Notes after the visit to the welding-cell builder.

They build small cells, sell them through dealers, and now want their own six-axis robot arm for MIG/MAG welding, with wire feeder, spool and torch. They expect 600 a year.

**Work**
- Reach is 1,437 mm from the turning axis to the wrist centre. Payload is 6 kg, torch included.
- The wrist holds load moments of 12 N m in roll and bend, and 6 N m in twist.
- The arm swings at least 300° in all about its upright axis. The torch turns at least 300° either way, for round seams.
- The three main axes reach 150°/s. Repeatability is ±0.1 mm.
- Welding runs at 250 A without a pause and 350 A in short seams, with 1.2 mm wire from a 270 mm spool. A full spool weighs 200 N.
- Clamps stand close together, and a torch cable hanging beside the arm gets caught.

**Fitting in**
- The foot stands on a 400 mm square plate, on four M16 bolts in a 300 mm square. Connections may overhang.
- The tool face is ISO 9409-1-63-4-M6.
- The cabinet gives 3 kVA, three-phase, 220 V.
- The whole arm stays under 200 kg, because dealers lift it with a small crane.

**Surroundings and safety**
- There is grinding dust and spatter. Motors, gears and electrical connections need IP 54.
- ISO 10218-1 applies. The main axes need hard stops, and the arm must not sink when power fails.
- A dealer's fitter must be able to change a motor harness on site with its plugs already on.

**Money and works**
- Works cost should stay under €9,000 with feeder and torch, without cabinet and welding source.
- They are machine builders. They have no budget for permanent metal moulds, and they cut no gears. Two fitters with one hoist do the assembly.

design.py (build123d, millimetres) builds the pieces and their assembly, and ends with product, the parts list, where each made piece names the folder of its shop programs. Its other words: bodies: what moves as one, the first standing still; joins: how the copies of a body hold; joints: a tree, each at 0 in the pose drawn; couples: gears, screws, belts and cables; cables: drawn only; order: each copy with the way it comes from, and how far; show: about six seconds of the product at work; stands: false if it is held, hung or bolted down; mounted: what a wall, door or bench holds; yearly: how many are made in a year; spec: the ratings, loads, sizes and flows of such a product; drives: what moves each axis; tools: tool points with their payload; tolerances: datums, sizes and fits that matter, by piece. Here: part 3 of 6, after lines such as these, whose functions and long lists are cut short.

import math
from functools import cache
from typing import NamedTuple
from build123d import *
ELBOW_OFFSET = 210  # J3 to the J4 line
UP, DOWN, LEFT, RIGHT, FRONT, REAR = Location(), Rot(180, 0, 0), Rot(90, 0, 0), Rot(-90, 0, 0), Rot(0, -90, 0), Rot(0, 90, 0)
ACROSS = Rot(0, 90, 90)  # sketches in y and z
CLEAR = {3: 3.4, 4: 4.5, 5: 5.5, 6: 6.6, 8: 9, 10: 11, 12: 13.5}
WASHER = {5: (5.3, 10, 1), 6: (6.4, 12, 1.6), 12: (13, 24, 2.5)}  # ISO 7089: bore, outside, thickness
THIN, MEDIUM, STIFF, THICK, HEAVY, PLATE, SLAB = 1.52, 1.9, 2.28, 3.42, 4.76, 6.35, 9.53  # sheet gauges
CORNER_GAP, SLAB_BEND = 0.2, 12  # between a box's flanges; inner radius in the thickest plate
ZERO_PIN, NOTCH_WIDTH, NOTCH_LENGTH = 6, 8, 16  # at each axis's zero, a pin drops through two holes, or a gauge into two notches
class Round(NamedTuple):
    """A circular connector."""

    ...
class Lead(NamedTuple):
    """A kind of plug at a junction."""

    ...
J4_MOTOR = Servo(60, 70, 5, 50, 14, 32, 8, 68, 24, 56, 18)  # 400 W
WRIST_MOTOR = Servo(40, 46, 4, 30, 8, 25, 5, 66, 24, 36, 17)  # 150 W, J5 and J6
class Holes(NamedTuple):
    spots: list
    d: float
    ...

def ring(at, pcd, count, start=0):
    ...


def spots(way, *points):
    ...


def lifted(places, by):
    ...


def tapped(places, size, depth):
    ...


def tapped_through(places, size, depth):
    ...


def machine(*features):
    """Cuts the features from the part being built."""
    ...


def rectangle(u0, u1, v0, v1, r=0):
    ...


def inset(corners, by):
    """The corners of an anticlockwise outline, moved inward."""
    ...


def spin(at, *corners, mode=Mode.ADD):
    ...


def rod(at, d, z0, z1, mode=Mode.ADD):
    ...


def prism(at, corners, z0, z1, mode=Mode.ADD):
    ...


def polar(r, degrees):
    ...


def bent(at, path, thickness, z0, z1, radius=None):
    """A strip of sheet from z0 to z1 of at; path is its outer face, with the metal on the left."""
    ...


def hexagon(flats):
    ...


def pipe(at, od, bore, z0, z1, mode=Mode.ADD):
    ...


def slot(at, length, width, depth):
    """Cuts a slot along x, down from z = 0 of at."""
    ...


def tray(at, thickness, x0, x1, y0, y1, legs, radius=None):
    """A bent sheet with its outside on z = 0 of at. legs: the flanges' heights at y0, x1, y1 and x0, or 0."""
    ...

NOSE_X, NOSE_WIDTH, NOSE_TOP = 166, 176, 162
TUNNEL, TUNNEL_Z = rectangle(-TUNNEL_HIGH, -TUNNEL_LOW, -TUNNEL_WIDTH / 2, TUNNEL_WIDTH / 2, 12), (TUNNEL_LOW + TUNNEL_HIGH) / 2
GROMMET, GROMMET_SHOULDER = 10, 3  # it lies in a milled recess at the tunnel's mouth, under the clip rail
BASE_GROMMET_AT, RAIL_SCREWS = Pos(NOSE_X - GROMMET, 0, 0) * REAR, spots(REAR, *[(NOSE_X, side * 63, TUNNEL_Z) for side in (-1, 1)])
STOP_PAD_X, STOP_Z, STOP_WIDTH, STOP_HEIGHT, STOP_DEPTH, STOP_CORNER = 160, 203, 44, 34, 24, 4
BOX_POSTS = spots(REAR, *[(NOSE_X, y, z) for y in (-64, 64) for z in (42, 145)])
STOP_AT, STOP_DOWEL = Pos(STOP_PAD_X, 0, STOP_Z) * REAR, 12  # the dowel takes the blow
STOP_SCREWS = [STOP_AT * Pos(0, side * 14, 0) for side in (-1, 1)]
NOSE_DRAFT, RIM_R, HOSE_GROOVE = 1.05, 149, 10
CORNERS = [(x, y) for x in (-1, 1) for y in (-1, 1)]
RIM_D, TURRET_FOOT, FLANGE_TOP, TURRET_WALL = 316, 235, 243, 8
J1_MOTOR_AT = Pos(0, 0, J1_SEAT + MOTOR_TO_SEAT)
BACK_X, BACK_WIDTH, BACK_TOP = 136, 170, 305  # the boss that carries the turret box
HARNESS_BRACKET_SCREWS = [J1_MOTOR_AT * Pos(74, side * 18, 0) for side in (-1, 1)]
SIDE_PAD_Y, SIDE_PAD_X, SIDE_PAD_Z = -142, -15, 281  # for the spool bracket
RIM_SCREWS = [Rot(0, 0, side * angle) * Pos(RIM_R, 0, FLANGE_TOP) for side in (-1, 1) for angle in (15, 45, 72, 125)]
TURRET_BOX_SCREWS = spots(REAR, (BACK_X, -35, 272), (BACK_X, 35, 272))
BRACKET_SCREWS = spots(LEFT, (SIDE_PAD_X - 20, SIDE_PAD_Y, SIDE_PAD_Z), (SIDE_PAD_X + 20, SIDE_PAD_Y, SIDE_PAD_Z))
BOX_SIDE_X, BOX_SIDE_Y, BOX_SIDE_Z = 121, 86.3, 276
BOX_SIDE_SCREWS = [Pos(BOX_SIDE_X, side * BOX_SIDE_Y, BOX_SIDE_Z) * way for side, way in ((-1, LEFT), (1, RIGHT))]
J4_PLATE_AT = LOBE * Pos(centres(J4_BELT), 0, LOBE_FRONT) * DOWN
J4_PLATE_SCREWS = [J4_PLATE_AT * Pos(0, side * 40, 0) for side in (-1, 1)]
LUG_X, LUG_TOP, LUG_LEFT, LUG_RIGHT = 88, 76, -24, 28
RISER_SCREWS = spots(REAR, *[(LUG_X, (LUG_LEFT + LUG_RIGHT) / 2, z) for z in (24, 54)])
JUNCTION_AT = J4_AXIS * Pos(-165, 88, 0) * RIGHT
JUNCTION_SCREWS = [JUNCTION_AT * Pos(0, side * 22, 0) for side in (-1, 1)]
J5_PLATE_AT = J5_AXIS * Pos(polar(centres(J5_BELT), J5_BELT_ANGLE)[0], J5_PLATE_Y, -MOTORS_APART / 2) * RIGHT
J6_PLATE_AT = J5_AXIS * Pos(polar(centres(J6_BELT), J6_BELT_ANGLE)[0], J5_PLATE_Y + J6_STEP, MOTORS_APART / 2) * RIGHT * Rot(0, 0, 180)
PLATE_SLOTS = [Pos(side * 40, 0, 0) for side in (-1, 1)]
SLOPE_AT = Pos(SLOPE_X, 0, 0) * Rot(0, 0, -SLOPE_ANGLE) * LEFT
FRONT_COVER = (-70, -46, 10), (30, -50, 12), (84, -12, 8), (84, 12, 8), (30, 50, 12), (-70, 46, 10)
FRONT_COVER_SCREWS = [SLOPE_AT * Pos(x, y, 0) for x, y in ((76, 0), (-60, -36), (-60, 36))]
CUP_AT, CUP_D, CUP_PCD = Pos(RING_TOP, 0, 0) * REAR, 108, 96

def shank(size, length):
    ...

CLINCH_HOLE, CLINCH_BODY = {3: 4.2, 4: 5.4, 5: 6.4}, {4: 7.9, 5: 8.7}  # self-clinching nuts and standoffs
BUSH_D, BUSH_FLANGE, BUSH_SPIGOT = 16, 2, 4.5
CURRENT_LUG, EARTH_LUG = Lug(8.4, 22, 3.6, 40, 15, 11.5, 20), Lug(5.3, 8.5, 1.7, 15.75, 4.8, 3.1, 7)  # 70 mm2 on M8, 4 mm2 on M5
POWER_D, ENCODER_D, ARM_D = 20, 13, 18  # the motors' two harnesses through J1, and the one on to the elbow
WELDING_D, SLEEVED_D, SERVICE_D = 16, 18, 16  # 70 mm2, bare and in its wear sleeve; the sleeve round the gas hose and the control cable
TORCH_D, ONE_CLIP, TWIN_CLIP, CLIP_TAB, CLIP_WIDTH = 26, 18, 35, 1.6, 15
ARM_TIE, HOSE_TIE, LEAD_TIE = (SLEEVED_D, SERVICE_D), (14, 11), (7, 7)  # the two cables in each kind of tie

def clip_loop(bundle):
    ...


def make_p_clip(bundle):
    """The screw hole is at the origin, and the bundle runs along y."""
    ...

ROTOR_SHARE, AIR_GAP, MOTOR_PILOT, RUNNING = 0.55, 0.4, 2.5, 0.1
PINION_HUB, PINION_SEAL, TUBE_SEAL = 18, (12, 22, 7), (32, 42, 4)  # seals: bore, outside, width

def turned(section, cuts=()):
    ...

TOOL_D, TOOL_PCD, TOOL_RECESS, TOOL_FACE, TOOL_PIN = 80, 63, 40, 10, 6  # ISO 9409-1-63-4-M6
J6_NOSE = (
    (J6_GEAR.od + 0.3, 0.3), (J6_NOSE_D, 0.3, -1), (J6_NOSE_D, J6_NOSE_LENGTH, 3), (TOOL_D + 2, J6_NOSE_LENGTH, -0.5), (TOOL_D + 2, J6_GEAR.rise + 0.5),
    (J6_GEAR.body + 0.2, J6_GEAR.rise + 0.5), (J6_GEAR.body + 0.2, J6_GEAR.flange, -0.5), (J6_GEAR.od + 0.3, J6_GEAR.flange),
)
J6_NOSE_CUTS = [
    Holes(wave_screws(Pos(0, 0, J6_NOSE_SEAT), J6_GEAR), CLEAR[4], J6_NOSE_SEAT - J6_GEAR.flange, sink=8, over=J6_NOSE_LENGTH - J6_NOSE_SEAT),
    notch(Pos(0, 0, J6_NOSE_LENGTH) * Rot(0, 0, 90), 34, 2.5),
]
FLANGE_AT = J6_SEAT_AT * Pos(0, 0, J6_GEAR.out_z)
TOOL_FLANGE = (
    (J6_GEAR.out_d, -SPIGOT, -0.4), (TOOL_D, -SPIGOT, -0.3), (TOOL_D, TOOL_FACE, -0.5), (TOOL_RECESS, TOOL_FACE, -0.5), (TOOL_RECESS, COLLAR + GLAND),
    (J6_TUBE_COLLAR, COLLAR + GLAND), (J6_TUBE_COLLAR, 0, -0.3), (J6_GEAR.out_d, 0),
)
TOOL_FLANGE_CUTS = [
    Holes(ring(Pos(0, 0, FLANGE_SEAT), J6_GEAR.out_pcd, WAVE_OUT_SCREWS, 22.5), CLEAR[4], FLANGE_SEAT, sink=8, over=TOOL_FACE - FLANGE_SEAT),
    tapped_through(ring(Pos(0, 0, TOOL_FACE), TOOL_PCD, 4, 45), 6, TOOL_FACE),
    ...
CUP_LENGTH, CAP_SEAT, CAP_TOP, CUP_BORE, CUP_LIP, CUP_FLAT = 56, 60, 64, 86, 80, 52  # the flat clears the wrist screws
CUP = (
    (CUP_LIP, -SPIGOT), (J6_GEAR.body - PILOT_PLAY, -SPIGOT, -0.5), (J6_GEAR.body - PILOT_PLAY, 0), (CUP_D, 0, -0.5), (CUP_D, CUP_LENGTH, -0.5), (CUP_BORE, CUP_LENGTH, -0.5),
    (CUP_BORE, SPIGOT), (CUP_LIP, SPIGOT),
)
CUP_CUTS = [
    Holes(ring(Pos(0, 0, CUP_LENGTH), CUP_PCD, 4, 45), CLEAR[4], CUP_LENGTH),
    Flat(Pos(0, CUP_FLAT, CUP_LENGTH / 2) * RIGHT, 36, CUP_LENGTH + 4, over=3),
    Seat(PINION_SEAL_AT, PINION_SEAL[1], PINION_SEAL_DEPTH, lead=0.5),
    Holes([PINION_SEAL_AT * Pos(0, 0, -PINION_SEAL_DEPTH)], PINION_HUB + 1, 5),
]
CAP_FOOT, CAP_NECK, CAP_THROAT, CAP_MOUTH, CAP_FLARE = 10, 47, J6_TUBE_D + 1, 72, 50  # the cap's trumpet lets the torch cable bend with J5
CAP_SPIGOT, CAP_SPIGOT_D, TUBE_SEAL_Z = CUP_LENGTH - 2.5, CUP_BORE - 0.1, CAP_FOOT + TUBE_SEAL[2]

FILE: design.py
CAP = (
    (TUBE_SEAL[1], CAP_FOOT, -0.5), (CAP_NECK, CAP_FOOT), (CAP_NECK, 41), (CAP_NECK + 16, CAP_SPIGOT), (CAP_SPIGOT_D, CAP_SPIGOT, -0.5), (CAP_SPIGOT_D, CUP_LENGTH),
    (CUP_D, CUP_LENGTH, -0.5), (CUP_D, CAP_TOP, 7), (CAP_MOUTH, CAP_TOP, 6), (CAP_THROAT, 36, CAP_FLARE), (CAP_THROAT, TUBE_SEAL_Z), (TUBE_SEAL[1], TUBE_SEAL_Z),
)
CAP_CUTS = [Holes(ring(Pos(0, 0, CAP_SEAT), CUP_PCD, 4, 45), CLEAR[4], CAP_SEAT - CUP_LENGTH, sink=8, over=CAP_TOP - CAP_SEAT)]


def make_j6_nose_ring():
    return turned(J6_NOSE, J6_NOSE_CUTS)


def make_tool_flange():
    return turned(TOOL_FLANGE, TOOL_FLANGE_CUTS)


def make_wrist_cup():
    return turned(CUP, CUP_CUTS)


def make_wrist_cap():
    return turned(CAP, CAP_CUTS)


# ================================================================ base fittings
BOX_DEPTH, BOX_WIDTH, BOX_LOW, BOX_HIGH = 80, 150, 30, 157
BOX_X = NOSE_X + BOX_DEPTH + MEDIUM
BOX_AT = Pos(BOX_X, 0, 0) * FRONT
GASKET, GASKET_SQUEEZED = 3, 2  # foam
GASKET_AT = Pos(NOSE_X + GASKET, 0, 0) * FRONT
GASKET_OUTSIDE, GASKET_INSIDE = (inset(rectangle(BOX_LOW, BOX_HIGH, -BOX_WIDTH / 2, BOX_WIDTH / 2, 2), by) for by in (-2, 5.5))
BOX_MIDDLE = (BOX_LOW + BOX_HIGH) / 2
POWER_SOCKET_AT, ENCODER_SOCKET_AT, WELDING_SOCKET_AT = spots(REAR, (BOX_X, 28, BOX_MIDDLE), (BOX_X, -36, 121), (BOX_X, -33, 70))
BULKHEAD, BULKHEAD_CUT, BULKHEAD_HOLES, HOOD_WIDTH, HOOD_END = (113, 43), (82, 35), (103, 32), 93, 138  # size 16B heavy-duty connector
ENCODER_SHELL, WELDING_SHELL, ROUND_END, SOCKET_FLANGE = Round(40, 26, 30, 38), Round(50, 38, 40, 48), 62, 6
BULKHEAD_SPOTS = [Pos(x * BULKHEAD_HOLES[0] / 2, y * BULKHEAD_HOLES[1] / 2, 0) * DOWN for x, y in CORNERS]
ROUND_SPOTS = {shell: [Pos(x * shell.holes / 2, y * shell.holes / 2, 0) * DOWN for x, y in CORNERS] for shell in (ENCODER_SHELL, WELDING_SHELL)}
SOCKETS = (POWER_SOCKET_AT, BULKHEAD_SPOTS), (ENCODER_SOCKET_AT, ROUND_SPOTS[ENCODER_SHELL]), (WELDING_SOCKET_AT, ROUND_SPOTS[WELDING_SHELL])
SOCKET_SCREWS = lifted([at * spot for at, holes in SOCKETS for spot in holes], MEDIUM)

BOX_SCREWS = lifted(BOX_POSTS, BOX_DEPTH + MEDIUM)
BOX_EARTH_AT = Pos(NOSE_X + 18, 28, BOX_LOW + MEDIUM)  # on a bare spot of the floor
# The hatch in the box's right wall carries the backup cells, and lets a hand in to the sockets and earth leads
HATCH, HATCH_OPENING, HATCH_HOLES = (121, 74), (104, 46), (80, 61)
HATCH_WALL = Pos(NOSE_X + BOX_DEPTH / 2, BOX_WIDTH / 2, BOX_MIDDLE) * LEFT * Rot(0, 0, 90)  # z points into the box
HATCH_AT, HATCH_GASKET_AT = HATCH_WALL * Pos(0, 0, -GASKET_SQUEEZED - MEDIUM), HATCH_WALL * Pos(0, 0, -GASKET)
HATCH_SPOTS = [Pos(x * HATCH_HOLES[0] / 2, y * HATCH_HOLES[1] / 2, 0) for x, y in CORNERS]
HATCH_NUTS, HATCH_SCREWS = [HATCH_WALL * spot * Pos(0, 0, MEDIUM) for spot in HATCH_SPOTS], [HATCH_AT * spot * DOWN for spot in HATCH_SPOTS]


def centred(length, width, r=0):
    return rectangle(-length / 2, length / 2, -width / 2, width / 2, r)


def make_box_gasket():
    with BuildPart() as gasket:
        prism(GASKET_AT, GASKET_OUTSIDE, 0, GASKET)
        prism(GASKET_AT, GASKET_INSIDE, 0, GASKET, Mode.SUBTRACT)
    return gasket.part


def make_connector_box():
    # the four corner seams are filled with sealer after coating
    with BuildPart() as box:
        tray(BOX_AT, MEDIUM, BOX_LOW, BOX_HIGH, -BOX_WIDTH / 2, BOX_WIDTH / 2, [BOX_DEPTH + MEDIUM - GASKET_SQUEEZED] * 4)
        prism(POWER_SOCKET_AT, centred(*BULKHEAD_CUT, 2), -MEDIUM, 0, Mode.SUBTRACT)
        prism(HATCH_WALL, centred(*HATCH_OPENING, 3), 0, MEDIUM, Mode.SUBTRACT)
        machine(
            Holes([ENCODER_SOCKET_AT], ENCODER_SHELL.cut, MEDIUM), Holes([WELDING_SOCKET_AT], WELDING_SHELL.cut, MEDIUM), Holes(SOCKET_SCREWS, CLEAR[4], MEDIUM),
            Holes(BOX_SCREWS, CLEAR[5], MEDIUM), Holes([BOX_EARTH_AT], 5, MEDIUM), Holes(HATCH_NUTS, CLINCH_HOLE[4], MEDIUM),
        )
    return box.part


def make_battery_hatch():
    with BuildPart() as hatch:
        prism(HATCH_AT, centred(*HATCH, 4), 0, MEDIUM)
        machine(Holes(HATCH_SCREWS, CLEAR[4], MEDIUM), Holes(lifted(BOARD_POSTS, MEDIUM), CLINCH_HOLE[3], MEDIUM))
    return hatch.part


def make_hatch_gasket():
    with BuildPart() as gasket:
        prism(HATCH_GASKET_AT, centred(*HATCH, 4), 0, GASKET)
        prism(HATCH_GASKET_AT, centred(*HATCH_OPENING, 3), 0, GASKET, Mode.SUBTRACT)
        machine(Holes([HATCH_WALL * spot for spot in HATCH_SPOTS], 5, GASKET))
    return gasket.part


def make_power_socket():
    """The bulkhead housing with its insert and two levers."""
    with BuildPart() as socket:
        prism(UP, centred(*BULKHEAD, 4), 0, SOCKET_FLANGE)
        prism(UP, centred(HOOD_WIDTH, BULKHEAD[1], 5), SOCKET_FLANGE, 28)
        prism(UP, centred(BULKHEAD_CUT[0] - 3, BULKHEAD_CUT[1] - 2, 2), -10, 0)
        for end in (UP, Rot(0, 0, 180)):
            prism(end * Pos(HOOD_WIDTH / 2, 0, 0) * LEFT, ((0, 14), (5.5, 14, 3), (17.5, 44, 2), (13.5, 46, 2), (3.5, 26), (0, 26)), -14, 14)
        machine(Holes(BULKHEAD_SPOTS, 4, SOCKET_FLANGE))
    return socket.part


def make_power_hood():
    half = HOOD_WIDTH / 2
    with BuildPart() as hood:
        prism(LEFT, ((-half, 28), (half, 28), (half, 70, 150), (half - 8, 108, 5), (8 - half, 108, 5), (-half, 70, 150)), -BULKHEAD[1] / 2, BULKHEAD[1] / 2)
        fillet(hood.faces().filter_by(Plane.XZ).edges().filter_by(lambda edge: edge.center().Z > 29), 3)
    return hood.part


def make_hood_gland():
    with BuildPart() as gland:
        prism(UP, hexagon(32), 108, 114)
        spin(UP, (0, 114), (28, 114), (28, 119), (33, 119), (33, HOOD_END, 6), (0, HOOD_END))
    return gland.part


def make_round_socket(shell):
    with BuildPart() as socket:
        prism(UP, centred(shell.flange, shell.flange, 4), 0, SOCKET_FLANGE)
        rod(UP, shell.cut - 1, -10, 14)
        machine(Holes(ROUND_SPOTS[shell], 4, SOCKET_FLANGE))
    return socket.part


def make_round_plug(shell):
    d = shell.plug
    with BuildPart() as plug:
        spin(UP, (0, 14), (d, 14, -1), (d, 30, -1), (d - 5, 30), (d - 5, 48), (d - 2, 48), (d - 2, 56, -1), (shell.cut, 56), (shell.cut, ROUND_END), (0, ROUND_END))
    return plug.part


STOP_CUTS = [Holes(lifted(STOP_SCREWS, STOP_DEPTH), CLEAR[8], STOP_DEPTH), Holes(lifted([STOP_AT], STOP_DEPTH), STOP_DOWEL + 0.02, STOP_DEPTH + 1, "reamed")]


def make_stop_block():
    with BuildPart() as block:
        prism(STOP_AT, centred(STOP_HEIGHT, STOP_WIDTH, STOP_CORNER), 0, STOP_DEPTH)
        machine(*STOP_CUTS)
    return block.part


# Each harness is clamped at both ends of its rolling loop, on the clip rail and on the harness bracket, by a cushioned clip one size under its own
HARNESSES, CLIP_SQUEEZE = {"power": POWER_D, "encoder": ENCODER_D, "welding": SLEEVED_D, "service": SERVICE_D}, 1
RAIL, RAIL_LENGTH, OVERSIZE, SLIT = 15.875, 138, 0.5, 0.2  # the rail is 5/8 inch square bar
RAIL_AT = Pos(NOSE_X + RAIL / 2, 0, TUNNEL_Z)
RAIL_SPOTS = [RAIL_AT * Pos(0, y, 0) * face * Pos(0, 0, RAIL / 2) for y, face in ((38.5, UP), (-43, UP), (-21.5, Rot(0, 180, 0)))]
RAIL_CUTS = [Holes(lifted(RAIL_SCREWS, RAIL), CLEAR[5], RAIL), tapped_through(RAIL_SPOTS, 6, RAIL)]


def loop_clips(power, encoder, shared):
    """The four clips on their three screws; the service sleeve's lies on the welding cable's."""
    left, right = Rot(0, 0, -90), Rot(0, 0, 90)
    return {"power": power * left, "encoder": encoder * right, "welding": shared * left, "service": shared * Pos(0, 0, CLIP_TAB) * right}


def loop_clip_screws(clips):
    return [clip * Pos(0, 0, CLIP_TAB) for name, clip in clips.items() if name != "welding"]


BASE_LOOP_CLIPS = loop_clips(*RAIL_SPOTS)


def make_loop_clip(harness):
    return make_p_clip(HARNESSES[harness] - CLIP_SQUEEZE)


def make_clip_rail():
    with BuildPart() as rail:
        prism(RAIL_AT, centred(RAIL, RAIL_LENGTH), -RAIL / 2, RAIL / 2)
        machine(*RAIL_CUTS)
    return rail.part


def make_base_grommet():
    """It only seals the connector box. Cut larger than its recess, which closes the slits."""
    with BuildPart() as grommet:
        prism(BASE_GROMMET_AT, inset(TUNNEL, -GROMMET_SHOULDER - OVERSIZE), 0, GROMMET)
        for name, d in HARNESSES.items():
            run = BASE_LOOP_CLIPS[name] * clip_loop(d - CLIP_SQUEEZE)
            rod(run, d, -RAIL - GROMMET, RAIL + GROMMET, Mode.SUBTRACT)
            prism(run, rectangle(-SLIT / 2, SLIT / 2, 0, 30), -RAIL - GROMMET, RAIL + GROMMET, Mode.SUBTRACT)
    return grommet.part


RATING_PLATE, RATING_PLATE_AT = (70, 100, 0.5), Pos(NOSE_X + BOX_DEPTH / 2 + 1, -BOX_WIDTH / 2, BOX_MIDDLE + 6) * LEFT


def make_rating_plate():
    with BuildPart() as plate:
        prism(UP, centred(*RATING_PLATE[:2], 2), 0, RATING_PLATE[2])
    return plate.part


BOARD, BOARD_THICKNESS, BOARD_STANDOFF, BOARD_HOLE, BOARD_HOLES = (100, 40), 1.6, 6, 3.2, (92, 28)
BOARD_AT = HATCH_AT * Pos(0, 0, BOARD_STANDOFF)
BOARD_SPOTS = [(x * BOARD_HOLES[0] / 2, y * BOARD_HOLES[1] / 2) for x, y in CORNERS]
BOARD_POSTS = [HATCH_AT * Pos(x, y, 0) for x, y in BOARD_SPOTS]
BOARD_PLUG_X, CELL_X, CELL_Y, HOLDER_HOLE = 40, -16, 9.2, 2.64
HOLDER_SPOTS = [(CELL_X + x, side * CELL_Y + y) for side in (-1, 1) for x, y in ((2.75, 6), (49.25, -6))]  # of two AA cell holders


def make_battery_board():
    with BuildPart() as board:
        prism(UP, centred(*BOARD, 2), 0, BOARD_THICKNESS)
        for places, d in ((BOARD_SPOTS, BOARD_HOLE), (HOLDER_SPOTS, HOLDER_HOLE)):
            machine(Holes([Pos(x, y, BOARD_THICKNESS) for x, y in places], d, BOARD_THICKNESS))
    return board.part


# ================================================================ turret fittings
RIM_BORE = 280
RIM_TAPS = [tapped_through(lifted(RIM_SCREWS, TURRET_FOOT - FLANGE_TOP), 4, HEAVY)]


def make_rim_ring():
    with BuildPart() as rim:
        pipe(UP, RIM_D, RIM_BORE, TURRET_FOOT - HEAVY, TURRET_FOOT)
        machine(*RIM_TAPS, Holes([Pos(RIM_R, 0, TURRET_FOOT)], ZERO_PIN + 2, HEAVY))
    return rim.part


TURRET_BOX_AT = Pos(BACK_X + THIN, 0, 0) * FRONT
TURRET_BOX_WIDTH, TURRET_BOX_LOW, TURRET_BOX_TOP, TURRET_BOX_FRONT = 176, 286, 443, 59
BOX_SLOTS = {-1: rectangle(0, 115, 351, 399, 23.5), 1: rectangle(0, 126, 338, 412, 16)}  # left, right
TRIM_START, TRIM_WALL, TRIM_LIP = {-1: TURRET_BOX_FRONT + 1, 1: 92}, 1.2, 4
BOX_WINDOW, BOX_WINDOW_Z = (32, 70), 317
TURRET_BOX_HEADS = lifted(TURRET_BOX_SCREWS, THIN) + lifted(BOX_SIDE_SCREWS, TURRET_BOX_WIDTH / 2 - BOX_SIDE_Y)
TURRET_EARTH_AT = Pos(120, TURRET_BOX_WIDTH / 2 - THIN, 429) * LEFT * Rot(0, 0, 180)  # on a bare spot of the right wall
# The harness bracket stands on the turret and carries the clips and the junction; the box is only their cover
HARNESS_BRACKET_FRONT, HARNESS_BRACKET_BACK, HARNESS_BRACKET_SIDES, HARNESS_CLIP_Z = 63, 100, (-30, 56), 315
HARNESS_BRACKET_SPOTS = spots(REAR, *[(HARNESS_BRACKET_BACK, y, HARNESS_CLIP_Z) for y in (-22.5, -7, 45.5)])
TURRET_LOOP_CLIPS = loop_clips(*HARNESS_BRACKET_SPOTS)
# The junctions take only the motors' and encoders' leads: the welding lines run past them unbroken.
# Power and encoder plugs differ in thread and insert, and no two plugs of a kind have the same key. The J1 and J2 leads are potted in, and unplug at their motors
JUNCTION_FLOOR, JUNCTION_WELL, SOCKET_DEPTH, OUTLET = 4, 13, 5, 8
ENCODER_LEAD, POWER_LEAD = Lead(12, 15, 18, "8 signal poles, 30 V, 2 A"), Lead(17, 21, 24, "3 phases, earth and 2 brake poles, 250 V, 17 A")
ENCODER_TRUNK, POWER_TRUNK = Lead(20, 24, 26, "26 signal poles, 30 V, 2 A"), Lead(32, 36, 32, "31 power and brake poles, 250 V, 32 A")
ARM_TRUNK = POWER_TRUNK._replace(insert="21 power and brake poles and 18 screened signal poles, 250 V, 17 A")
TURRET_JUNCTION, ELBOW_JUNCTION = (50, 84, 69), (52, 112, 54)  # length, width, height
TURRET_JUNCTION_AT, TURRET_WELLS = Pos(HARNESS_BRACKET_FRONT, -18, 398) * REAR, [Pos(x, y, 0) for x in (-15, 8) for y in (-3, 26)]
TURRET_JUNCTION_SCREWS = [TURRET_JUNCTION_AT * well for well in TURRET_WELLS]
ELBOW_JUNCTION_AT = JUNCTION_AT * Pos(0, -12, 0)
ELBOW_WELLS = [ELBOW_JUNCTION_AT.inverse() * screw for screw in JUNCTION_SCREWS]
# plug: its kind, its key, its socket
TURRET_SOCKETS = {
    "Turret trunk plug": (POWER_TRUNK, 1, Pos(TURRET_JUNCTION[0] / 2, -23, 50) * REAR),
    "Encoder trunk plug": (ENCODER_TRUNK, 1, Pos(TURRET_JUNCTION[0] / 2, 26, 45) * REAR),
    "Arm trunk plug": (ARM_TRUNK, 2, Pos(-2, TURRET_JUNCTION[1] / 2, 42) * RIGHT),
}
TURRET_OUTLETS = {
    **{name: (d, Pos(x, -TURRET_JUNCTION[1] / 2, z) * LEFT) for name, d, x, z in (("J1 power", HOSE_TIE[0], 15, 42), ("J2 power", HOSE_TIE[1], 16, 25), ("J2 encoder", 7, 4, 19))},
    "J1 encoder": (7, Pos(-15, TURRET_JUNCTION[1] / 2, 8) * RIGHT),
}
ELBOW_SOCKETS = {
    "Elbow trunk plug": (ARM_TRUNK, 3, Pos(-3, ELBOW_JUNCTION[1] / 2, 19.3) * RIGHT),
    **{f"J{axis} {'power' if lead is POWER_LEAD else 'encoder'} lead plug": (lead, axis, Pos(ELBOW_JUNCTION[0] / 2, 42 - 28 * k, z) * REAR) for z, row in (
        (13, ((4, ENCODER_LEAD), (4, POWER_LEAD), (3, ENCODER_LEAD), (3, POWER_LEAD))),
        (41, ((5, POWER_LEAD), (5, ENCODER_LEAD), (6, POWER_LEAD), (6, ENCODER_LEAD)))) for k, (axis, lead) in enumerate(row)},
}
HARNESS_BRACKET_DRILLED = [tapped_through(HARNESS_BRACKET_SPOTS, 6, HEAVY), tapped_through(TURRET_JUNCTION_SCREWS, 4, HEAVY), Holes([screw * DOWN for screw in HARNESS_BRACKET_SCREWS], CLEAR[6], HEAVY)]


def make_harness_bracket():
    foot, top, (left, right) = J1_MOTOR_AT.position.Z + HEAVY, TURRET_JUNCTION_AT.position.Z + TURRET_JUNCTION[0] / 2, HARNESS_BRACKET_SIDES
    with BuildPart() as bracket:
        bent(LEFT, [(HARNESS_BRACKET_BACK, BACK_TOP + 2), (HARNESS_BRACKET_BACK, foot), (HARNESS_BRACKET_FRONT, foot), (HARNESS_BRACKET_FRONT, top)], HEAVY, -right, -left)
        machine(*HARNESS_BRACKET_DRILLED)
    return bracket.part


def make_turret_box():
    half, depth = TURRET_BOX_WIDTH / 2, BACK_X + THIN - TURRET_BOX_FRONT
    with BuildPart() as box:
        tray(TURRET_BOX_AT, THIN, TURRET_BOX_LOW, TURRET_BOX_TOP, -half, half, (depth, depth, depth, 0))
        prism(TURRET_BOX_AT, ((264, 6 - half, 3), (TURRET_BOX_LOW, 6 - half), (TURRET_BOX_LOW, half - 6), (264, half - 6, 3)), 0, THIN)
        prism(LEFT, ((50, 280), (106, 280), (90, 330, 20), (50, 340)), -half, half, Mode.SUBTRACT)  # clears the turret's cone
        for side, corners in BOX_SLOTS.items():
            prism(Pos(0, side * half, 0) * LEFT, corners, -THIN, THIN, Mode.SUBTRACT)
        for z in (-half, half - THIN):
            prism(LEFT, ((BOX_SIDE_X - 10, BOX_SIDE_Z - 9, 6), (BOX_SIDE_X + 10, BOX_SIDE_Z - 9, 6), (BOX_SIDE_X + 10, TURRET_BOX_LOW), (BOX_SIDE_X - 10, TURRET_BOX_LOW)), z, z + THIN)
        prism(TURRET_BOX_AT * Pos(BOX_WINDOW_Z, 0, 0), centred(*BOX_WINDOW, 2), 0, THIN, Mode.SUBTRACT)
        machine(Holes(TURRET_BOX_HEADS, 6, THIN), Holes([TURRET_EARTH_AT], 5, THIN))
    return box.part


def make_slot_trim(side):
    wall, corners, half = Pos(0, side * (TURRET_BOX_WIDTH - THIN) / 2, 0) * LEFT, BOX_SLOTS[side], THIN / 2
    with BuildPart() as trim:
        prism(wall, inset(corners, -TRIM_LIP), -half - TRIM_WALL, half + TRIM_WALL)
        prism(wall, inset(corners, -TRIM_LIP - 1), -half, half, Mode.SUBTRACT)
        prism(wall, corners, -half, half)
        prism(wall, inset(corners, TRIM_WALL), -TRIM_LIP, TRIM_LIP, Mode.SUBTRACT)
        prism(wall, rectangle(-10, TRIM_START[side], TURRET_BOX_LOW, TURRET_BOX_TOP), -TRIM_LIP, TRIM_LIP, Mode.SUBTRACT)
    return trim.part


def make_junction(size, wells, sockets, outlets=()):
    length, width, height = size
    with BuildPart() as junction:
        prism(UP, centred(length, width, 3), 0, height)
        fillet(junction.faces().sort_by(Axis.Z)[-1].edges(), 1.5)
        for d, at in outlets:
            rod(at, d + 3, -3, OUTLET)
        machine(Holes(lifted(wells, JUNCTION_FLOOR), CLEAR[4], JUNCTION_FLOOR, sink=JUNCTION_WELL, over=height), *[Holes([at], lead.thread, SOCKET_DEPTH + 1) for lead, _, at in sockets.values()])
    return junction.part


@cache
def make_lead_plug(lead):
    """Its ring nut bears on z = 0; the keyed insert is not drawn"""
    nut = 0.45 * lead.length
    with BuildPart() as plug:
        spin(UP, (0, -SOCKET_DEPTH), (lead.thread, -SOCKET_DEPTH, -0.5), (lead.thread, 0), (lead.d, 0, -0.5), (lead.d, nut, -0.5), (lead.d - 2, nut), (lead.d - 3, lead.length, 1.5), (0, lead.length))
    return plug.part


# ---------------------------------------------------------------- wire spool
SPOOL_X, SPOOL_Y, SPOOL_Z = -84, -235, 378
SPOOL_AT = Pos(SPOOL_X, SPOOL_Y, SPOOL_Z) * LEFT
BRACKET_Y, BRACKET_WEB, BRACKET_WIDTH = SPOOL_Y + SLAB, 320, 80
POST_X, POST_WIDTH, POST_TOP, POST_END, COUPLING_Y = 53, 46, 697, -316, -295
POST_SCREWS = spots(RIGHT, (POST_X, BRACKET_Y + SLAB, 372), (POST_X, BRACKET_Y + SLAB, 404))
POST_BUSHES = [Pos(POST_X, COUPLING_Y, POST_TOP), Pos(POST_X, COUPLING_Y, POST_TOP - SLAB) * DOWN]  # the wire is live, and so is its coupling
POST_COUPLING_AT, POST_NUT_AT = lifted(POST_BUSHES, BUSH_FLANGE)
GUARD_SPOTS = spots(UP, (68, -20, 0), (68, 20, 0))
BRACKET_DRILLED = [
    tapped_through(lifted(POST_SCREWS, -SLAB), 8, SLAB), tapped_through([SPOOL_AT * spot for spot in GUARD_SPOTS], 5, SLAB), Holes(lifted(BRACKET_SCREWS, SLAB), CLEAR[8], SLAB),
]
POST_DRILLED = [Holes(POST_SCREWS, CLEAR[8], SLAB)]


def make_spool_bracket():
    x0, x1, neck = SIDE_PAD_X - BRACKET_WIDTH / 2, SIDE_PAD_X + BRACKET_WIDTH / 2, BRACKET_WEB + 18
    edge = POST_X + POST_WIDTH / 2
    with BuildPart() as bracket:
        bent(ACROSS, [(SIDE_PAD_Y, SIDE_PAD_Z - 19), (SIDE_PAD_Y, BRACKET_WEB), (BRACKET_Y, BRACKET_WEB), (BRACKET_Y, neck)], SLAB, x0, x1, SLAB_BEND)
        prism(Pos(0, BRACKET_Y, 0) * LEFT, ((x0, neck), (x1, neck), (edge, 355, 6), (edge, 420, 6), (-98, 420, 30), (-132, 378, 30), (-108, 344, 30)), 0, SLAB)
        machine(Holes([SPOOL_AT], CLEAR[12], SLAB), *BRACKET_DRILLED)
    return bracket.part


def make_conduit_post():
    with BuildPart() as post:
        bent(ACROSS, [(BRACKET_Y + SLAB, 356), (BRACKET_Y + SLAB, POST_TOP), (POST_END, POST_TOP)], SLAB, POST_X - POST_WIDTH / 2, POST_X + POST_WIDTH / 2, SLAB_BEND)
        machine(Holes(POST_BUSHES[:1], BUSH_D + 0.4, SLAB), *POST_DRILLED)
    return post.part


GUARD_BACK, GUARD_MOUTH, GUARD_DEPTH, GUARD_WALL, GUARD_CORNER = 324, 338, 108, 2.4, 10
GUARD_GAP_START, GUARD_GAP, GUARD_RIM = -45, 120, 20  # over this angle the wall is cut down to a rim, so that the wire runs free from a full spool and an empty one
SPINDLE_SEAT = WASHER[12][2]  # the spindle is clamped on a steel washer, which lies in the guard's hole
GUARD_CUTS = [
    Holes([Pos(0, 0, GUARD_WALL)], WASHER[12][1] + 1, GUARD_WALL),
    Holes(lifted(GUARD_SPOTS, GUARD_WALL), 6.5, GUARD_WALL),
]


def make_spool_guard():
    wall = 2 * GUARD_WALL
    with BuildPart() as guard:
        spin(UP, (0, 0), (GUARD_BACK, 0, GUARD_CORNER), (GUARD_MOUTH, GUARD_DEPTH), (GUARD_MOUTH - wall, GUARD_DEPTH), (GUARD_BACK - wall, GUARD_WALL, GUARD_CORNER - GUARD_WALL), (0, GUARD_WALL))
        prism(Rot(0, 0, GUARD_GAP_START), ((0, 0), *(polar(GUARD_MOUTH, angle) for angle in (0, GUARD_GAP / 2, GUARD_GAP))), GUARD_RIM, GUARD_DEPTH, Mode.SUBTRACT)
        machine(*GUARD_CUTS)
    return guard.part


SPOOL_D, SPOOL_WIDTH, SPOOL_BORE, SPOOL_BARREL, SPOOL_START, SPOOL_RIBS, COIL_D, DRIVE_PIN_R = 270, 100, 51, 146, 8, 24, 190, 44.5  # D270 spool
SPOOL_END, SPOOL_WEB = SPOOL_START + SPOOL_WIDTH, 81
HUB_D, HUB_THREAD, THREAD_START, HUB_END, STAR_NUT = 50, 48, 104, 128, 18  # for EN ISO 544 spools: bore 50.5 to 53, up to 103 wide
SPINDLE_HOLE = tapped([Pos(0, 0, SPINDLE_SEAT) * DOWN], 12, 24)


def make_spindle():
    with BuildPart() as spindle:
        spin(UP, (0, SPINDLE_SEAT), (60, SPINDLE_SEAT), (60, 5), (25, 5), (25, 85), (35, 85), (35, HUB_END + 1, -1), (18, HUB_END + 1), (18, HUB_END - 9), (0, HUB_END - 9))
        machine(SPINDLE_HOLE)
    return spindle.part


def make_spool_hub():
    with BuildPart() as hub:
        spin(UP, (25.1, 5), (104, 5), (104, SPOOL_START), (HUB_D, SPOOL_START), (HUB_D, THREAD_START - 2), (HUB_THREAD, THREAD_START - 1), (HUB_THREAD, HUB_END, -1), (36, HUB_END), (36, 85), (25.1, 85))
        rod(Pos(0, DRIVE_PIN_R, 0), 10, SPOOL_START, SPOOL_START + 14)
    return hub.part


def make_spool():
    with BuildPart() as spool:
        pipe(UP, SPOOL_BARREL, SPOOL_BARREL - 6, SPOOL_START, SPOOL_END)
        for face, way in ((SPOOL_START, 1), (SPOOL_END, -1)):
            spin(UP, (SPOOL_BARREL, face + 3 * way), (SPOOL_D - 6, face + 3 * way), (SPOOL_D - 6, face), (SPOOL_D, face), (SPOOL_D, face + 6 * way), (SPOOL_BARREL, face + 6 * way))
            with Locations((0, 0, face + 1.5 * way)), PolarLocations((SPOOL_D + SPOOL_BARREL) / 4 - 1, SPOOL_RIBS):
                Box((SPOOL_D - SPOOL_BARREL) / 2 - 1, 2, 3)
        pipe(UP, 58, SPOOL_BORE, SPOOL_START, SPOOL_END)
        pipe(UP, SPOOL_BARREL - 6, 58, SPOOL_WEB, SPOOL_WEB + 3)
        with Locations((0, 0, (SPOOL_START + SPOOL_WEB + 9) / 2)), PolarLocations(49.5, 6):
            Box(44, 2.5, SPOOL_WEB + 9 - SPOOL_START)
        pipe(Pos(0, DRIVE_PIN_R, 0), 16, 10.4, SPOOL_START, SPOOL_WEB)
    return spool.part


def make_wire_coil():
    with BuildPart() as coil:
        pipe(UP, COIL_D, SPOOL_BARREL, SPOOL_START + 6, SPOOL_END - 6)
    return coil.part


def make_spool_nut():
    with BuildPart() as nut:
        prism(UP, [(*polar(47 if k % 2 else 30, 30 * k), 8 if k % 2 else 14) for k in range(12)], SPOOL_END + 4, SPOOL_END + STAR_NUT)
        rod(UP, 60, SPOOL_END, SPOOL_END + 4)
        rod(UP, HUB_THREAD, SPOOL_END, SPOOL_END + STAR_NUT, Mode.SUBTRACT)
    return nut.part


COUPLING_THREAD, POST_COUPLING, FEEDER_COUPLING, COUPLING_SLEEVE = 26, 46, 24, 40


@cache
def make_coupling(length):
    with BuildPart() as coupling:
        spin(UP, (3, -COUPLING_THREAD), (12, -COUPLING_THREAD, -1), (12, 0), (18, 0), (18, 0.4 * length), (22, 0.4 * length), (22, 0.85 * length), (19, 0.85 * length), (19, length), (10, length), (10, length + 20), (3, length + 20))
        prism(UP, hexagon(22), 0, 6)
        rod(UP, 3, 0, 6, Mode.SUBTRACT)
    return coupling.part


@cache
def make_coupling_sleeve(length):
    with BuildPart() as sleeve:
        spin(Pos(0, 0, length), (10, 0), (23, 0, 1), (22, COUPLING_SLEEVE, 2), (3, COUPLING_SLEEVE), (3, 20), (10, 20))
    return sleeve.part


# ================================================================ elbow and forearm fittings
J4_MOTOR_AT, ON_PLATE = J4_PLATE_AT * Pos(0, 0, PLATE), DOWN * Rot(0, 0, 180)
J5_MOTOR_AT, J6_MOTOR_AT = J5_PLATE_AT * ON_PLATE, J6_PLATE_AT * ON_PLATE
TENSION, MOTOR_SEAT_PLAY = 4, 0.2  # travel of a motor plate's slots
J4_PLATE_TAPS = [tapped_through(ring(J4_MOTOR_AT, J4_MOTOR.pcd, 4, 45), J4_MOTOR.screw, PLATE)]
WRIST_PLATE_TAPS = [tapped_through(ring(ON_PLATE, WRIST_MOTOR.pcd, 4, 45), WRIST_MOTOR.screw, HEAVY)]


def motor_plate(at, corners, thickness, motor, screws, taps):
    with BuildPart() as plate:
        prism(at, corners, 0, thickness)
        rod(at, motor.pilot + MOTOR_SEAT_PLAY, 0, thickness, Mode.SUBTRACT)
        for screw in lifted(screws, thickness):
            slot(screw, CLEAR[5] + TENSION, CLEAR[5], thickness)
        machine(*taps)
    return plate.part


def make_j4_motor_plate():
    corners = (-31, -32, 4), (-12, -48, 6), (12, -48, 6), (32, -32, 4), (32, 32, 4), (12, 48, 6), (-12, 48, 6), (-31, 32, 4)
    return motor_plate(J4_PLATE_AT, corners, PLATE, J4_MOTOR, J4_PLATE_SCREWS, J4_PLATE_TAPS)


@cache
def make_wrist_motor_plate():
    corners = [(22, -20.5, 3), (30, -11, 3), (50, -11, 4), (50, 11, 4), (30, 11, 3), (22, 20.5, 3)]
    return motor_plate(UP, corners + [(-x, -y, r) for x, y, r in corners], HEAVY, WRIST_MOTOR, PLATE_SLOTS, WRIST_PLATE_TAPS)


TORCH_HOLE, TORCH_HOLE_AT = 50, SLOPE_AT * Pos(18, 11, 0)


def make_front_cover():
    with BuildPart() as cover:
        prism(SLOPE_AT, FRONT_COVER, 0, MEDIUM)
        machine(Holes(lifted(FRONT_COVER_SCREWS, MEDIUM), CLEAR[4], MEDIUM), Holes(lifted([TORCH_HOLE_AT], MEDIUM), TORCH_HOLE, MEDIUM))
    return cover.part


# ---------------------------------------------------------------- wire feeder
TRAY_FRONT, TRAY_REAR, TRAY_LEFT, TRAY_RIGHT, TRAY_Z, TRAY_SIDE, TRAY_NARROW = 57, 364, -78, 62, 78, 24, 112
FOOT_FRONT, FOOT_TOP, FOOT_SIDE, SIDE_SCREW_Z, SIDE_SCREW_X, SIDE_SCREW_STEP = 122, 119, 33, 94, 135, 39
ARM_CLEARANCE = (0, 26), (84, 26), (TRAY_NARROW, 50), (TRAY_NARROW, 100), (0, 100)
LID_FRONT, LID_REAR, LID_Y, LID_LOW, LID_TOP, LID_REACH, LID_PLAY = 162, 362, -80, 122, 270, 89, 0.3
WINDOW, WINDOW_Z, WINDOW_LAP, PANE, KNOB_Z = (128, 54), 203, 5, 3, 164
CASE_FRONT, CASE_REAR, CASE_TOP = LID_FRONT + THIN + LID_PLAY, LID_REAR - THIN - LID_PLAY, LID_TOP - THIN - LID_PLAY
FEEDER_X = (LID_FRONT + LID_REAR) / 2
FEEDER_AT, CASE_AT, LID_AT = Pos(FEEDER_X, 0, ELBOW_OFFSET), Pos(0, TRAY_RIGHT, 0) * LEFT, Pos(0, LID_Y, 0) * RIGHT
WINDOW_SEAT = Pos(FEEDER_X, LID_Y + THIN, WINDOW_Z) * RIGHT
TRAY_SCREWS = [Pos(x, y, TRAY_Z + THICK) for x in (112, 162) for y in (-4, 17)]
LEFT_SCREWS, RIGHT_SCREWS = (spots(way, *[(SIDE_SCREW_X + k * SIDE_SCREW_STEP, y, SIDE_SCREW_Z) for k in range(5)]) for way, y in ((LEFT, TRAY_LEFT), (RIGHT, TRAY_RIGHT)))
CASE_FLANGE, CASE_TAB = 32, 24
CASE_NUTS = spots(UP, *[(FEEDER_X + side * x, y, FOOT_TOP + THIN) for side in (-1, 1) for x, y in ((75, 46), (85, -60))])
CASE_SCREW_SPOTS = [nut * Pos(0, 0, -THIN - STIFF) * DOWN for nut in CASE_NUTS]
RISER_WIDTH = 57
RISER_BEND, RISER_RELIEF = 9, 6  # inner radius of the bends; radius of the relief where they meet, which bears the feeder's sway
RISER_AT = Pos(0, LUG_RIGHT - RISER_WIDTH, 0) * RIGHT
RISER_DRILLED = [tapped_through(lifted(TRAY_SCREWS, -THICK), 6, PLATE), Holes(lifted(RISER_SCREWS, PLATE), CLEAR[8], PLATE)]
TRAY_DRILLED = [Holes([*LEFT_SCREWS, *RIGHT_SCREWS, *(Pos(SIDE_SCREW_STEP, 0, 0) * row[-1] for row in (LEFT_SCREWS, RIGHT_SCREWS))], 6, THICK)]  # the last pair is spare
TRAY_SLOT, TRAY_SLOTS = (36, 7), ((188, -44), (232, -29))  # for other feeders
LEFT_NUTS, RIGHT_NUTS = ([screw * Pos(0, 0, -THICK - STIFF) * DOWN for screw in row] for row in (LEFT_SCREWS, RIGHT_SCREWS))
FOOT_NUTS = LEFT_NUTS + RIGHT_NUTS
DRIVE_WALL, DRIVE_END = TRAY_RIGHT - THIN, CASE_REAR - BUSH_SPIGOT - FEEDER_X
DRIVE_SPOTS = spots(RIGHT, *[(28 * x, DRIVE_WALL, 24 * z) for x, z in CORNERS])
VALVE_AT = Pos(188, DRIVE_WALL, 176) * LEFT
VALVE_SPOTS = [Pos(0, side * 9, 0) * DOWN for side in (-1, 1)]
DRIVE_SCREWS, VALVE_SCREWS = lifted([FEEDER_AT * spot for spot in DRIVE_SPOTS], THIN), lifted([VALVE_AT * spot for spot in VALVE_SPOTS], THIN)
TORCH_SOCKET_AT, INLET_BUSH, KNOB_AT = Pos(CASE_FRONT, 0, ELBOW_OFFSET) * FRONT, Pos(CASE_REAR, 0, ELBOW_OFFSET) * REAR, Pos(FEEDER_X, LID_Y, KNOB_Z) * LEFT
INLET_AT = INLET_BUSH * Pos(0, 0, BUSH_FLANGE)
SMALL_GROMMET, CURRENT_HOLE, CURRENT_X, GUIDE_SIDE, INSULATOR_D = 14, 30, 210, 14, 28
CURRENT_AT = Pos(CURRENT_X - 5, -GUIDE_SIDE - CURRENT_LUG.tube / 2, FOOT_TOP)
CASE_GROMMETS = spots(FRONT, *[(CASE_FRONT + THIN, y, z) for y, z in ((DRIVE_WALL - 14, VALVE_AT.position.Z), (36, 240), (0, 248))])  # gas, control, sensor
# The control cable ends on a terminal strip, in a sealed box on the feeder's floor: two poles for the collision sensor, two for the gas valve, six for the feed motor and its encoder
STRIP_POLES = 10  # poles
STRIP_PITCH = 8  # pitch
STRIP_L = 79  # length
STRIP_W = 16.5  # width, along the wires
STRIP_H = 13  # height
STRIP_HOLE = 2.7  # fixing hole between poles
STRIP_TUBE = 4.4  # brass tube diameter

STRIP_BORE = 2.8  # wire hole
STRIP_SCREW = 2.5  # clamp screw thread
STRIP_HEAD = 4.0  # clamp screw's head, slotted, held in its shaft
STRIP_SY = 4.2  # screws from the middle, along the wires
TERMINAL_BOX, TERMINAL_WALL, TERMINAL_TOP = rectangle(-56, 44, -35, 41, 4), 2, 17  # round the strip, which lies on the box's floor
CATCH_LOW, CATCH_HIGH = -33.5, 39.5  # the lid's two beads reach 0.5 into the box's long sides
STRIP_AT, STRIP_BODY, POLE_Z, CORE_D = Pos(288, -35, FOOT_TOP + TERMINAL_WALL), STRIP_TUBE + 2, 1.2 + STRIP_TUBE / 2, 1.5
POLES = [Pos((k - (STRIP_POLES - 1) / 2) * STRIP_PITCH, 0, POLE_Z) for k in range(STRIP_POLES)]
STRIP_SPOTS = [Pos(side * (STRIP_POLES / 2 - 1) * STRIP_PITCH, 0, 0) for side in (-1, 1)]
STRIP_TAPS = tapped_through(lifted([STRIP_AT * spot for spot in STRIP_SPOTS], -TERMINAL_WALL), 2.5, STIFF)


def make_feeder_riser():
    corner, bend = RISER_AT * Pos(LUG_X, -TRAY_Z, 0), PLATE + RISER_BEND
    relief = 2 * (bend + RISER_RELIEF)
    with BuildPart() as riser:
        tray(RISER_AT, PLATE, LUG_X, 174, -TRAY_Z, 6, (RISER_WIDTH, 0, 0, RISER_WIDTH), RISER_BEND)
        for side in (UP, LEFT, REAR):
            prism(corner * side, centred(relief, relief, RISER_RELIEF), -bend, bend, Mode.SUBTRACT)
        prism(LEFT, ((122, -7), (200, -7), (200, 60), (174, 60), (174, 34, 30), (140, -6, 20), (122, -6)), 0, 40, Mode.SUBTRACT)
        machine(*RISER_DRILLED)
    return riser.part


def make_feeder_tray():
    at = Pos(0, 0, TRAY_Z)
    with BuildPart() as channel:
        tray(at, THICK, TRAY_FRONT, TRAY_REAR, TRAY_LEFT, TRAY_RIGHT, (TRAY_SIDE, 0, TRAY_SIDE, 0))
        prism(at, ARM_CLEARANCE, 0, TRAY_SIDE, Mode.SUBTRACT)
        for x, y in TRAY_SLOTS:
            slot(at * Pos(x, y, THICK), *TRAY_SLOT, THICK)
        machine(Holes(TRAY_SCREWS, CLEAR[6], THICK), *TRAY_DRILLED)
    return channel.part


def make_feeder_foot():
    with BuildPart() as foot:
        tray(Pos(0, 0, FOOT_TOP) * DOWN, STIFF, FOOT_FRONT, LID_REAR - 2, THICK - TRAY_RIGHT, -TRAY_LEFT - THICK, (FOOT_SIDE, 0, FOOT_SIDE, 0))
        machine(Holes(CASE_SCREW_SPOTS, CLEAR[5], STIFF), Holes([CURRENT_AT], CURRENT_HOLE, STIFF), Holes(FOOT_NUTS, CLINCH_HOLE[5], STIFF), STRIP_TAPS)
    return foot.part


def make_feeder_case():
    """The foot is its floor: the back and both ends stand on it with a flange each."""
    depth, low = TRAY_RIGHT - LID_Y - 2 * THIN - LID_PLAY, FOOT_TOP + 2 * THIN
    with BuildPart() as case:
        tray(CASE_AT, THIN, CASE_FRONT, CASE_REAR, FOOT_TOP, CASE_TOP, (CASE_FLANGE, depth, depth, depth))
        for x in (CASE_FRONT, CASE_REAR - THIN):
            prism(CASE_AT, rectangle(x, x + THIN, FOOT_TOP, low), 0, depth, Mode.SUBTRACT)
        for path in (((CASE_FRONT, low), (CASE_FRONT, FOOT_TOP), (CASE_FRONT + CASE_TAB, FOOT_TOP)), ((CASE_REAR - CASE_TAB, FOOT_TOP), (CASE_REAR, FOOT_TOP), (CASE_REAR, low))):
            bent(CASE_AT, path, THIN, depth - 2 * CASE_TAB, depth - 3)
        machine(
            Holes([TORCH_SOCKET_AT], INSULATOR_D + 0.6, THIN), Holes([INLET_BUSH], BUSH_D + 0.6, THIN), Holes(CASE_NUTS, CLINCH_HOLE[5], THIN),
            Holes(DRIVE_SCREWS, CLEAR[5], THIN), Holes(VALVE_SCREWS, CLEAR[4], THIN), Holes(lifted(CASE_GROMMETS, THIN), SMALL_GROMMET, THIN),
        )
    return case.part


def make_feeder_lid():
    with BuildPart() as lid:
        tray(LID_AT, THIN, LID_FRONT, LID_REAR, -LID_TOP, -LID_LOW, (LID_REACH, LID_REACH, 0, 24))
        prism(ACROSS, ((-50, 100), (60, 100), (60, 228), (-50, 228, 22)), LID_REAR - THIN, LID_REAR, Mode.SUBTRACT)  # clears the conduit
        prism(WINDOW_SEAT, centred(*WINDOW, 10), -THIN, 0, Mode.SUBTRACT)
        machine(Holes([KNOB_AT], CLEAR[5], THIN))
    return lid.part


def make_feeder_window():
    with BuildPart() as window:
        prism(UP, centred(WINDOW[0] + 2 * WINDOW_LAP, WINDOW[1] + 2 * WINDOW_LAP, 10 + WINDOW_LAP), 0, PANE)
    return window.part


LID_POST, DRIVE_BACK, SOCKET_THREAD = 80, 44, 18
LID_POST_AT = KNOB_AT * Pos(0, 0, -THIN - LID_POST)
DRIVE_FRONT, DRIVE_REAR, ROLL_D = Pos(-DRIVE_END, 0, 0) * FRONT, Pos(DRIVE_END, 0, 0) * REAR, 30
ROLL_AXLES = spots(LEFT, *[(21 * x, 0, z * (ROLL_D / 2 + 0.6)) for x, z in CORNERS])
CURRENT_LUG_AT, GAS_TAIL_AT = Pos(CURRENT_X, -GUIDE_SIDE, ELBOW_OFFSET - 13) * LEFT * Rot(0, 0, -90), Pos(178, 0, ELBOW_OFFSET - 32) * DOWN
DRIVE_TAPS = [tapped([FEEDER_AT.inverse() * LID_POST_AT], 5, 10), tapped([FEEDER_AT.inverse() * CURRENT_LUG_AT], 8, 16)]


def make_wire_drive():
    """Plate, guides and pressure arms, at the welding voltage, and the flat motor, whose lead leaves by the insulator; the wire runs along x."""
    with BuildPart() as drive:
        prism(RIGHT, centred(150, 104, 8), 8, 16)
        prism(RIGHT, centred(76, 68, 8), 16, 20)
        spin(RIGHT, (0, 20), (104, 20, 6), (104, DRIVE_BACK, 4), (0, DRIVE_BACK))
        prism(LEFT, rectangle(44, DRIVE_END, -16, 16, 3), -16, GUIDE_SIDE)
        prism(LEFT, rectangle(-DRIVE_END, -44, -24, 16, 3), -16, GUIDE_SIDE)
        for side in (-1, 1):
            prism(LEFT, rectangle(*sorted((3 * side, 62 * side)), 33, 42, 3), -8, 8)
            spin(Pos(54 * side, 0, 0), (0, 16), (7, 16), (7, 42), (16, 42), (16, 52, 2), (0, 52))
        rod(DRIVE_TAPS[0].spots[0], 11, -8, 0)
        rod(FEEDER_AT.inverse() * GAS_TAIL_AT, 6, -9, 0)
        rod(REAR, 3, -DRIVE_END, DRIVE_END, Mode.SUBTRACT)
        add(make_feed_rolls(), mode=Mode.SUBTRACT)
        machine(*DRIVE_TAPS, Holes([DRIVE_FRONT], 20, SOCKET_THREAD + 2), Holes([DRIVE_REAR], 12, COUPLING_THREAD - 3))
    return drive.part


def make_drive_insulator():
    with BuildPart() as insulator:
        prism(RIGHT, centred(76, 68, 8), DRIVE_BACK, DRIVE_WALL)
        machine(tapped(DRIVE_SPOTS, 5, 12))
    return insulator.part


@cache
def make_feed_rolls():
    with BuildPart() as rolls:
        for axle in ROLL_AXLES:
            spin(axle, (0, -22), (20, -22), (20, -16), (10, -16), (10, -8), (ROLL_D, -8), (ROLL_D, 6, -1), (14, 6), (14, 12, 2), (0, 12))
    return rolls.part


def make_gas_valve():
    with BuildPart() as valve:
        prism(UP, centred(26, 30, 2), 0, 26)
        spin(UP, (0, 26), (24, 26), (24, 42, 2), (0, 42))
        for side, length in ((FRONT, 19), (LEFT, 24)):
            rod(Pos(0, 0, 14) * side, 6, 0, length)
        machine(tapped(VALVE_SPOTS, 4, 8))
    return valve.part


def make_strip_housing():
    mid = 1.2 + STRIP_TUBE / 2
    with BuildPart() as housing:
        with BuildSketch():
            Rectangle(STRIP_L - 2, STRIP_HOLE + 2.4)  # the web that joins the poles
        extrude(amount=2.5)
        with GridLocations(STRIP_PITCH, 1, STRIP_POLES, 1):
            Box(STRIP_PITCH - 1, STRIP_W, mid + STRIP_TUBE / 2 + 0.8, align=(Align.CENTER, Align.CENTER, Align.MIN))
            with Locations((0, -STRIP_SY), (0, STRIP_SY)):
                Cylinder(STRIP_HEAD / 2 + 1.05, STRIP_H, align=(Align.CENTER, Align.CENTER, Align.MIN))
        with GridLocations(STRIP_PITCH, 1, STRIP_POLES - 1, 1):
            Cylinder(STRIP_HOLE / 2, 3 * STRIP_H, mode=Mode.SUBTRACT)  # for the fixing screws, whose heads sit between the towers
        with GridLocations(STRIP_PITCH, 1, STRIP_POLES, 1):
            with Locations(Location((0, 0, mid), (90, 0, 0))):
                Cylinder(STRIP_TUBE / 2 + 0.03, STRIP_W + 1, mode=Mode.SUBTRACT)
            with Locations((0, -STRIP_SY, mid), (0, STRIP_SY, mid)):
                Cylinder(STRIP_SCREW / 2 + 0.5, STRIP_H, align=(Align.CENTER, Align.CENTER, Align.MIN), mode=Mode.SUBTRACT)
            with Locations((0, -STRIP_SY, mid + STRIP_TUBE / 2), (0, STRIP_SY, mid + STRIP_TUBE / 2)):
                Cylinder(STRIP_HEAD / 2 + 0.25, STRIP_H, align=(Align.CENTER, Align.CENTER, Align.MIN), mode=Mode.SUBTRACT)  # room for the head to come down
    return housing.part


def make_strip_tubes():
    with BuildPart() as tubes:
        with GridLocations(STRIP_PITCH, 1, STRIP_POLES, 1):
            with Locations(Location((0, 0, 1.2 + STRIP_TUBE / 2), (90, 0, 0))):
                Cylinder(STRIP_TUBE / 2, STRIP_W - 4)
                Cylinder(STRIP_BORE / 2, STRIP_W, mode=Mode.SUBTRACT)
            with Locations((0, -STRIP_SY, 1.2 + STRIP_TUBE / 2), (0, STRIP_SY, 1.2 + STRIP_TUBE / 2)):
                Cylinder(STRIP_SCREW / 2 + 0.03, STRIP_H, align=(Align.CENTER, Align.CENTER, Align.MIN), mode=Mode.SUBTRACT)
    return tubes.part


def make_strip_screws():
    tip = 1.2 + STRIP_TUBE / 2 + STRIP_BORE / 2
    with BuildPart() as screws:
        with GridLocations(STRIP_PITCH, 1, STRIP_POLES, 1):
            with Locations((0, -STRIP_SY, tip), (0, STRIP_SY, tip)):
                Cylinder(STRIP_SCREW / 2, STRIP_H - 1.5 - tip, align=(Align.CENTER, Align.CENTER, Align.MIN))
            with Locations((0, -STRIP_SY, STRIP_H - 1.5), (0, STRIP_SY, STRIP_H - 1.5)):
                Cylinder(STRIP_HEAD / 2, 0.7 * STRIP_SCREW, align=(Align.CENTER, Align.CENTER, Align.MAX))
                Box(STRIP_HEAD + 1, 0.8, 1.8, mode=Mode.SUBTRACT)
    return screws.part


def make_terminal_box():
    """The strip's screws hold it too; their thread lock goes into the foot's threads from below, as it would crack the polycarbonate. Each lead comes in through a sealing entry."""
    with BuildPart() as box:
        prism(UP, TERMINAL_BOX, -TERMINAL_WALL, TERMINAL_TOP)
        prism(UP, inset(TERMINAL_BOX, TERMINAL_WALL), 0, TERMINAL_TOP, Mode.SUBTRACT)
        prism(ACROSS, rectangle(CATCH_LOW - 0.1, CATCH_HIGH + 0.1, TERMINAL_TOP - 3, TERMINAL_TOP - 1.4), -27, 15, Mode.SUBTRACT)  # grooves for the lid's beads
        for d, end in ((6, CONTROL_END), (4, SENSOR_END), (4, VALVE_END), (6, MOTOR_END)):
            entry = STRIP_AT.inverse() * end
            rod(entry, d + 5, -8, -3)
            rod(entry, d, -9, 0, Mode.SUBTRACT)
        machine(Holes(STRIP_SPOTS, STRIP_HOLE, TERMINAL_WALL))
    return box.part


def make_terminal_lid():
    """Its gasket is not drawn"""
    with BuildPart() as lid:
        prism(UP, TERMINAL_BOX, TERMINAL_TOP, TERMINAL_TOP + TERMINAL_WALL)
        prism(UP, inset(TERMINAL_BOX, TERMINAL_WALL + RUNNING), TERMINAL_TOP - 3, TERMINAL_TOP)
        low, full, top = TERMINAL_TOP - 2.9, TERMINAL_TOP - 2.3, TERMINAL_TOP - 1.5
        prism(ACROSS, ((CATCH_LOW + 0.7, low), (CATCH_HIGH - 0.7, low), (CATCH_HIGH, full), (CATCH_HIGH, top), (CATCH_LOW, top), (CATCH_LOW, full)), -26, 14)  # the beads, hollowed with the skirt
        prism(UP, inset(TERMINAL_BOX, 2 * TERMINAL_WALL), TERMINAL_TOP - 3, TERMINAL_TOP, Mode.SUBTRACT)
    return lid.part


KNOB_THREAD, SOCKET_END, TORCH_PLUG_END = 10, 38, 88


def make_lid_knob():
    with BuildPart() as knob:
        spin(UP, *shank(5, KNOB_THREAD), (12, 0), (12, 10), (24, 12, 1), (24, 22, 3), (0, 22))
    return knob.part


def make_socket_insulator():
    with BuildPart() as insulator:
        spin(UP, (20, -BUSH_SPIGOT), (INSULATOR_D, -BUSH_SPIGOT, -0.5), (INSULATOR_D, 0), (44, 0), (44, 5), (20, 5))
    return insulator.part


def make_torch_socket():
    stem = BUSH_SPIGOT + SOCKET_THREAD
    with BuildPart() as socket:
        spin(UP, (3, -stem), (20, -stem, -1), (20, 5), (26, 5), (26, 18), (40, 18, -1), (40, SOCKET_END, -1), (3, SOCKET_END))
    return socket.part


def make_torch_plug():
    with BuildPart() as plug:
        spin(UP, (3, SOCKET_END), (38, SOCKET_END), (38, TORCH_PLUG_END - 8, 3), (32, TORCH_PLUG_END), (3, TORCH_PLUG_END))
    return plug.part


# ================================================================ collision sensor and torch: the tool flange's face on z = 0
TOOL_AT = FLANGE_AT * Pos(0, 0, TOOL_FACE)
SENSOR_D, SENSOR_LENGTH, SENSOR_GRIP, SENSOR_ROOM, HOLDER_END = 88, 63, 8, 46, 167
HOLDER_SPIGOT, HOLDER_FLANGE, HOLDER_GRIP, HOLDER_PCD, HOLDER_PIN, HOLDER_D = 40, 70, 6, 60, 4, 50  # under the boot
HOLDER_START, SWIVEL_D, CABLE_NUT_D, CABLE_THREAD, CABLE_END = SENSOR_LENGTH - 14, 24, 27, 22, 18  # the cable's nut passes every bore from the elbow on
NECK_D, NECK_SHANK, NECK_FLAT, NECK_CORNER, NECK_BEND, NECK_R, NOZZLE_START, NOZZLE_LENGTH, STICK_OUT = 18, 30, 7.5, 265, 35, 70, 66, 70, 12
SENSOR_SCREWS, HOLDER_SCREWS = ring(Pos(0, 0, SENSOR_GRIP), TOOL_PCD, 4, 45), ring(Pos(0, 0, SENSOR_LENGTH + HOLDER_GRIP), HOLDER_PCD, 4)
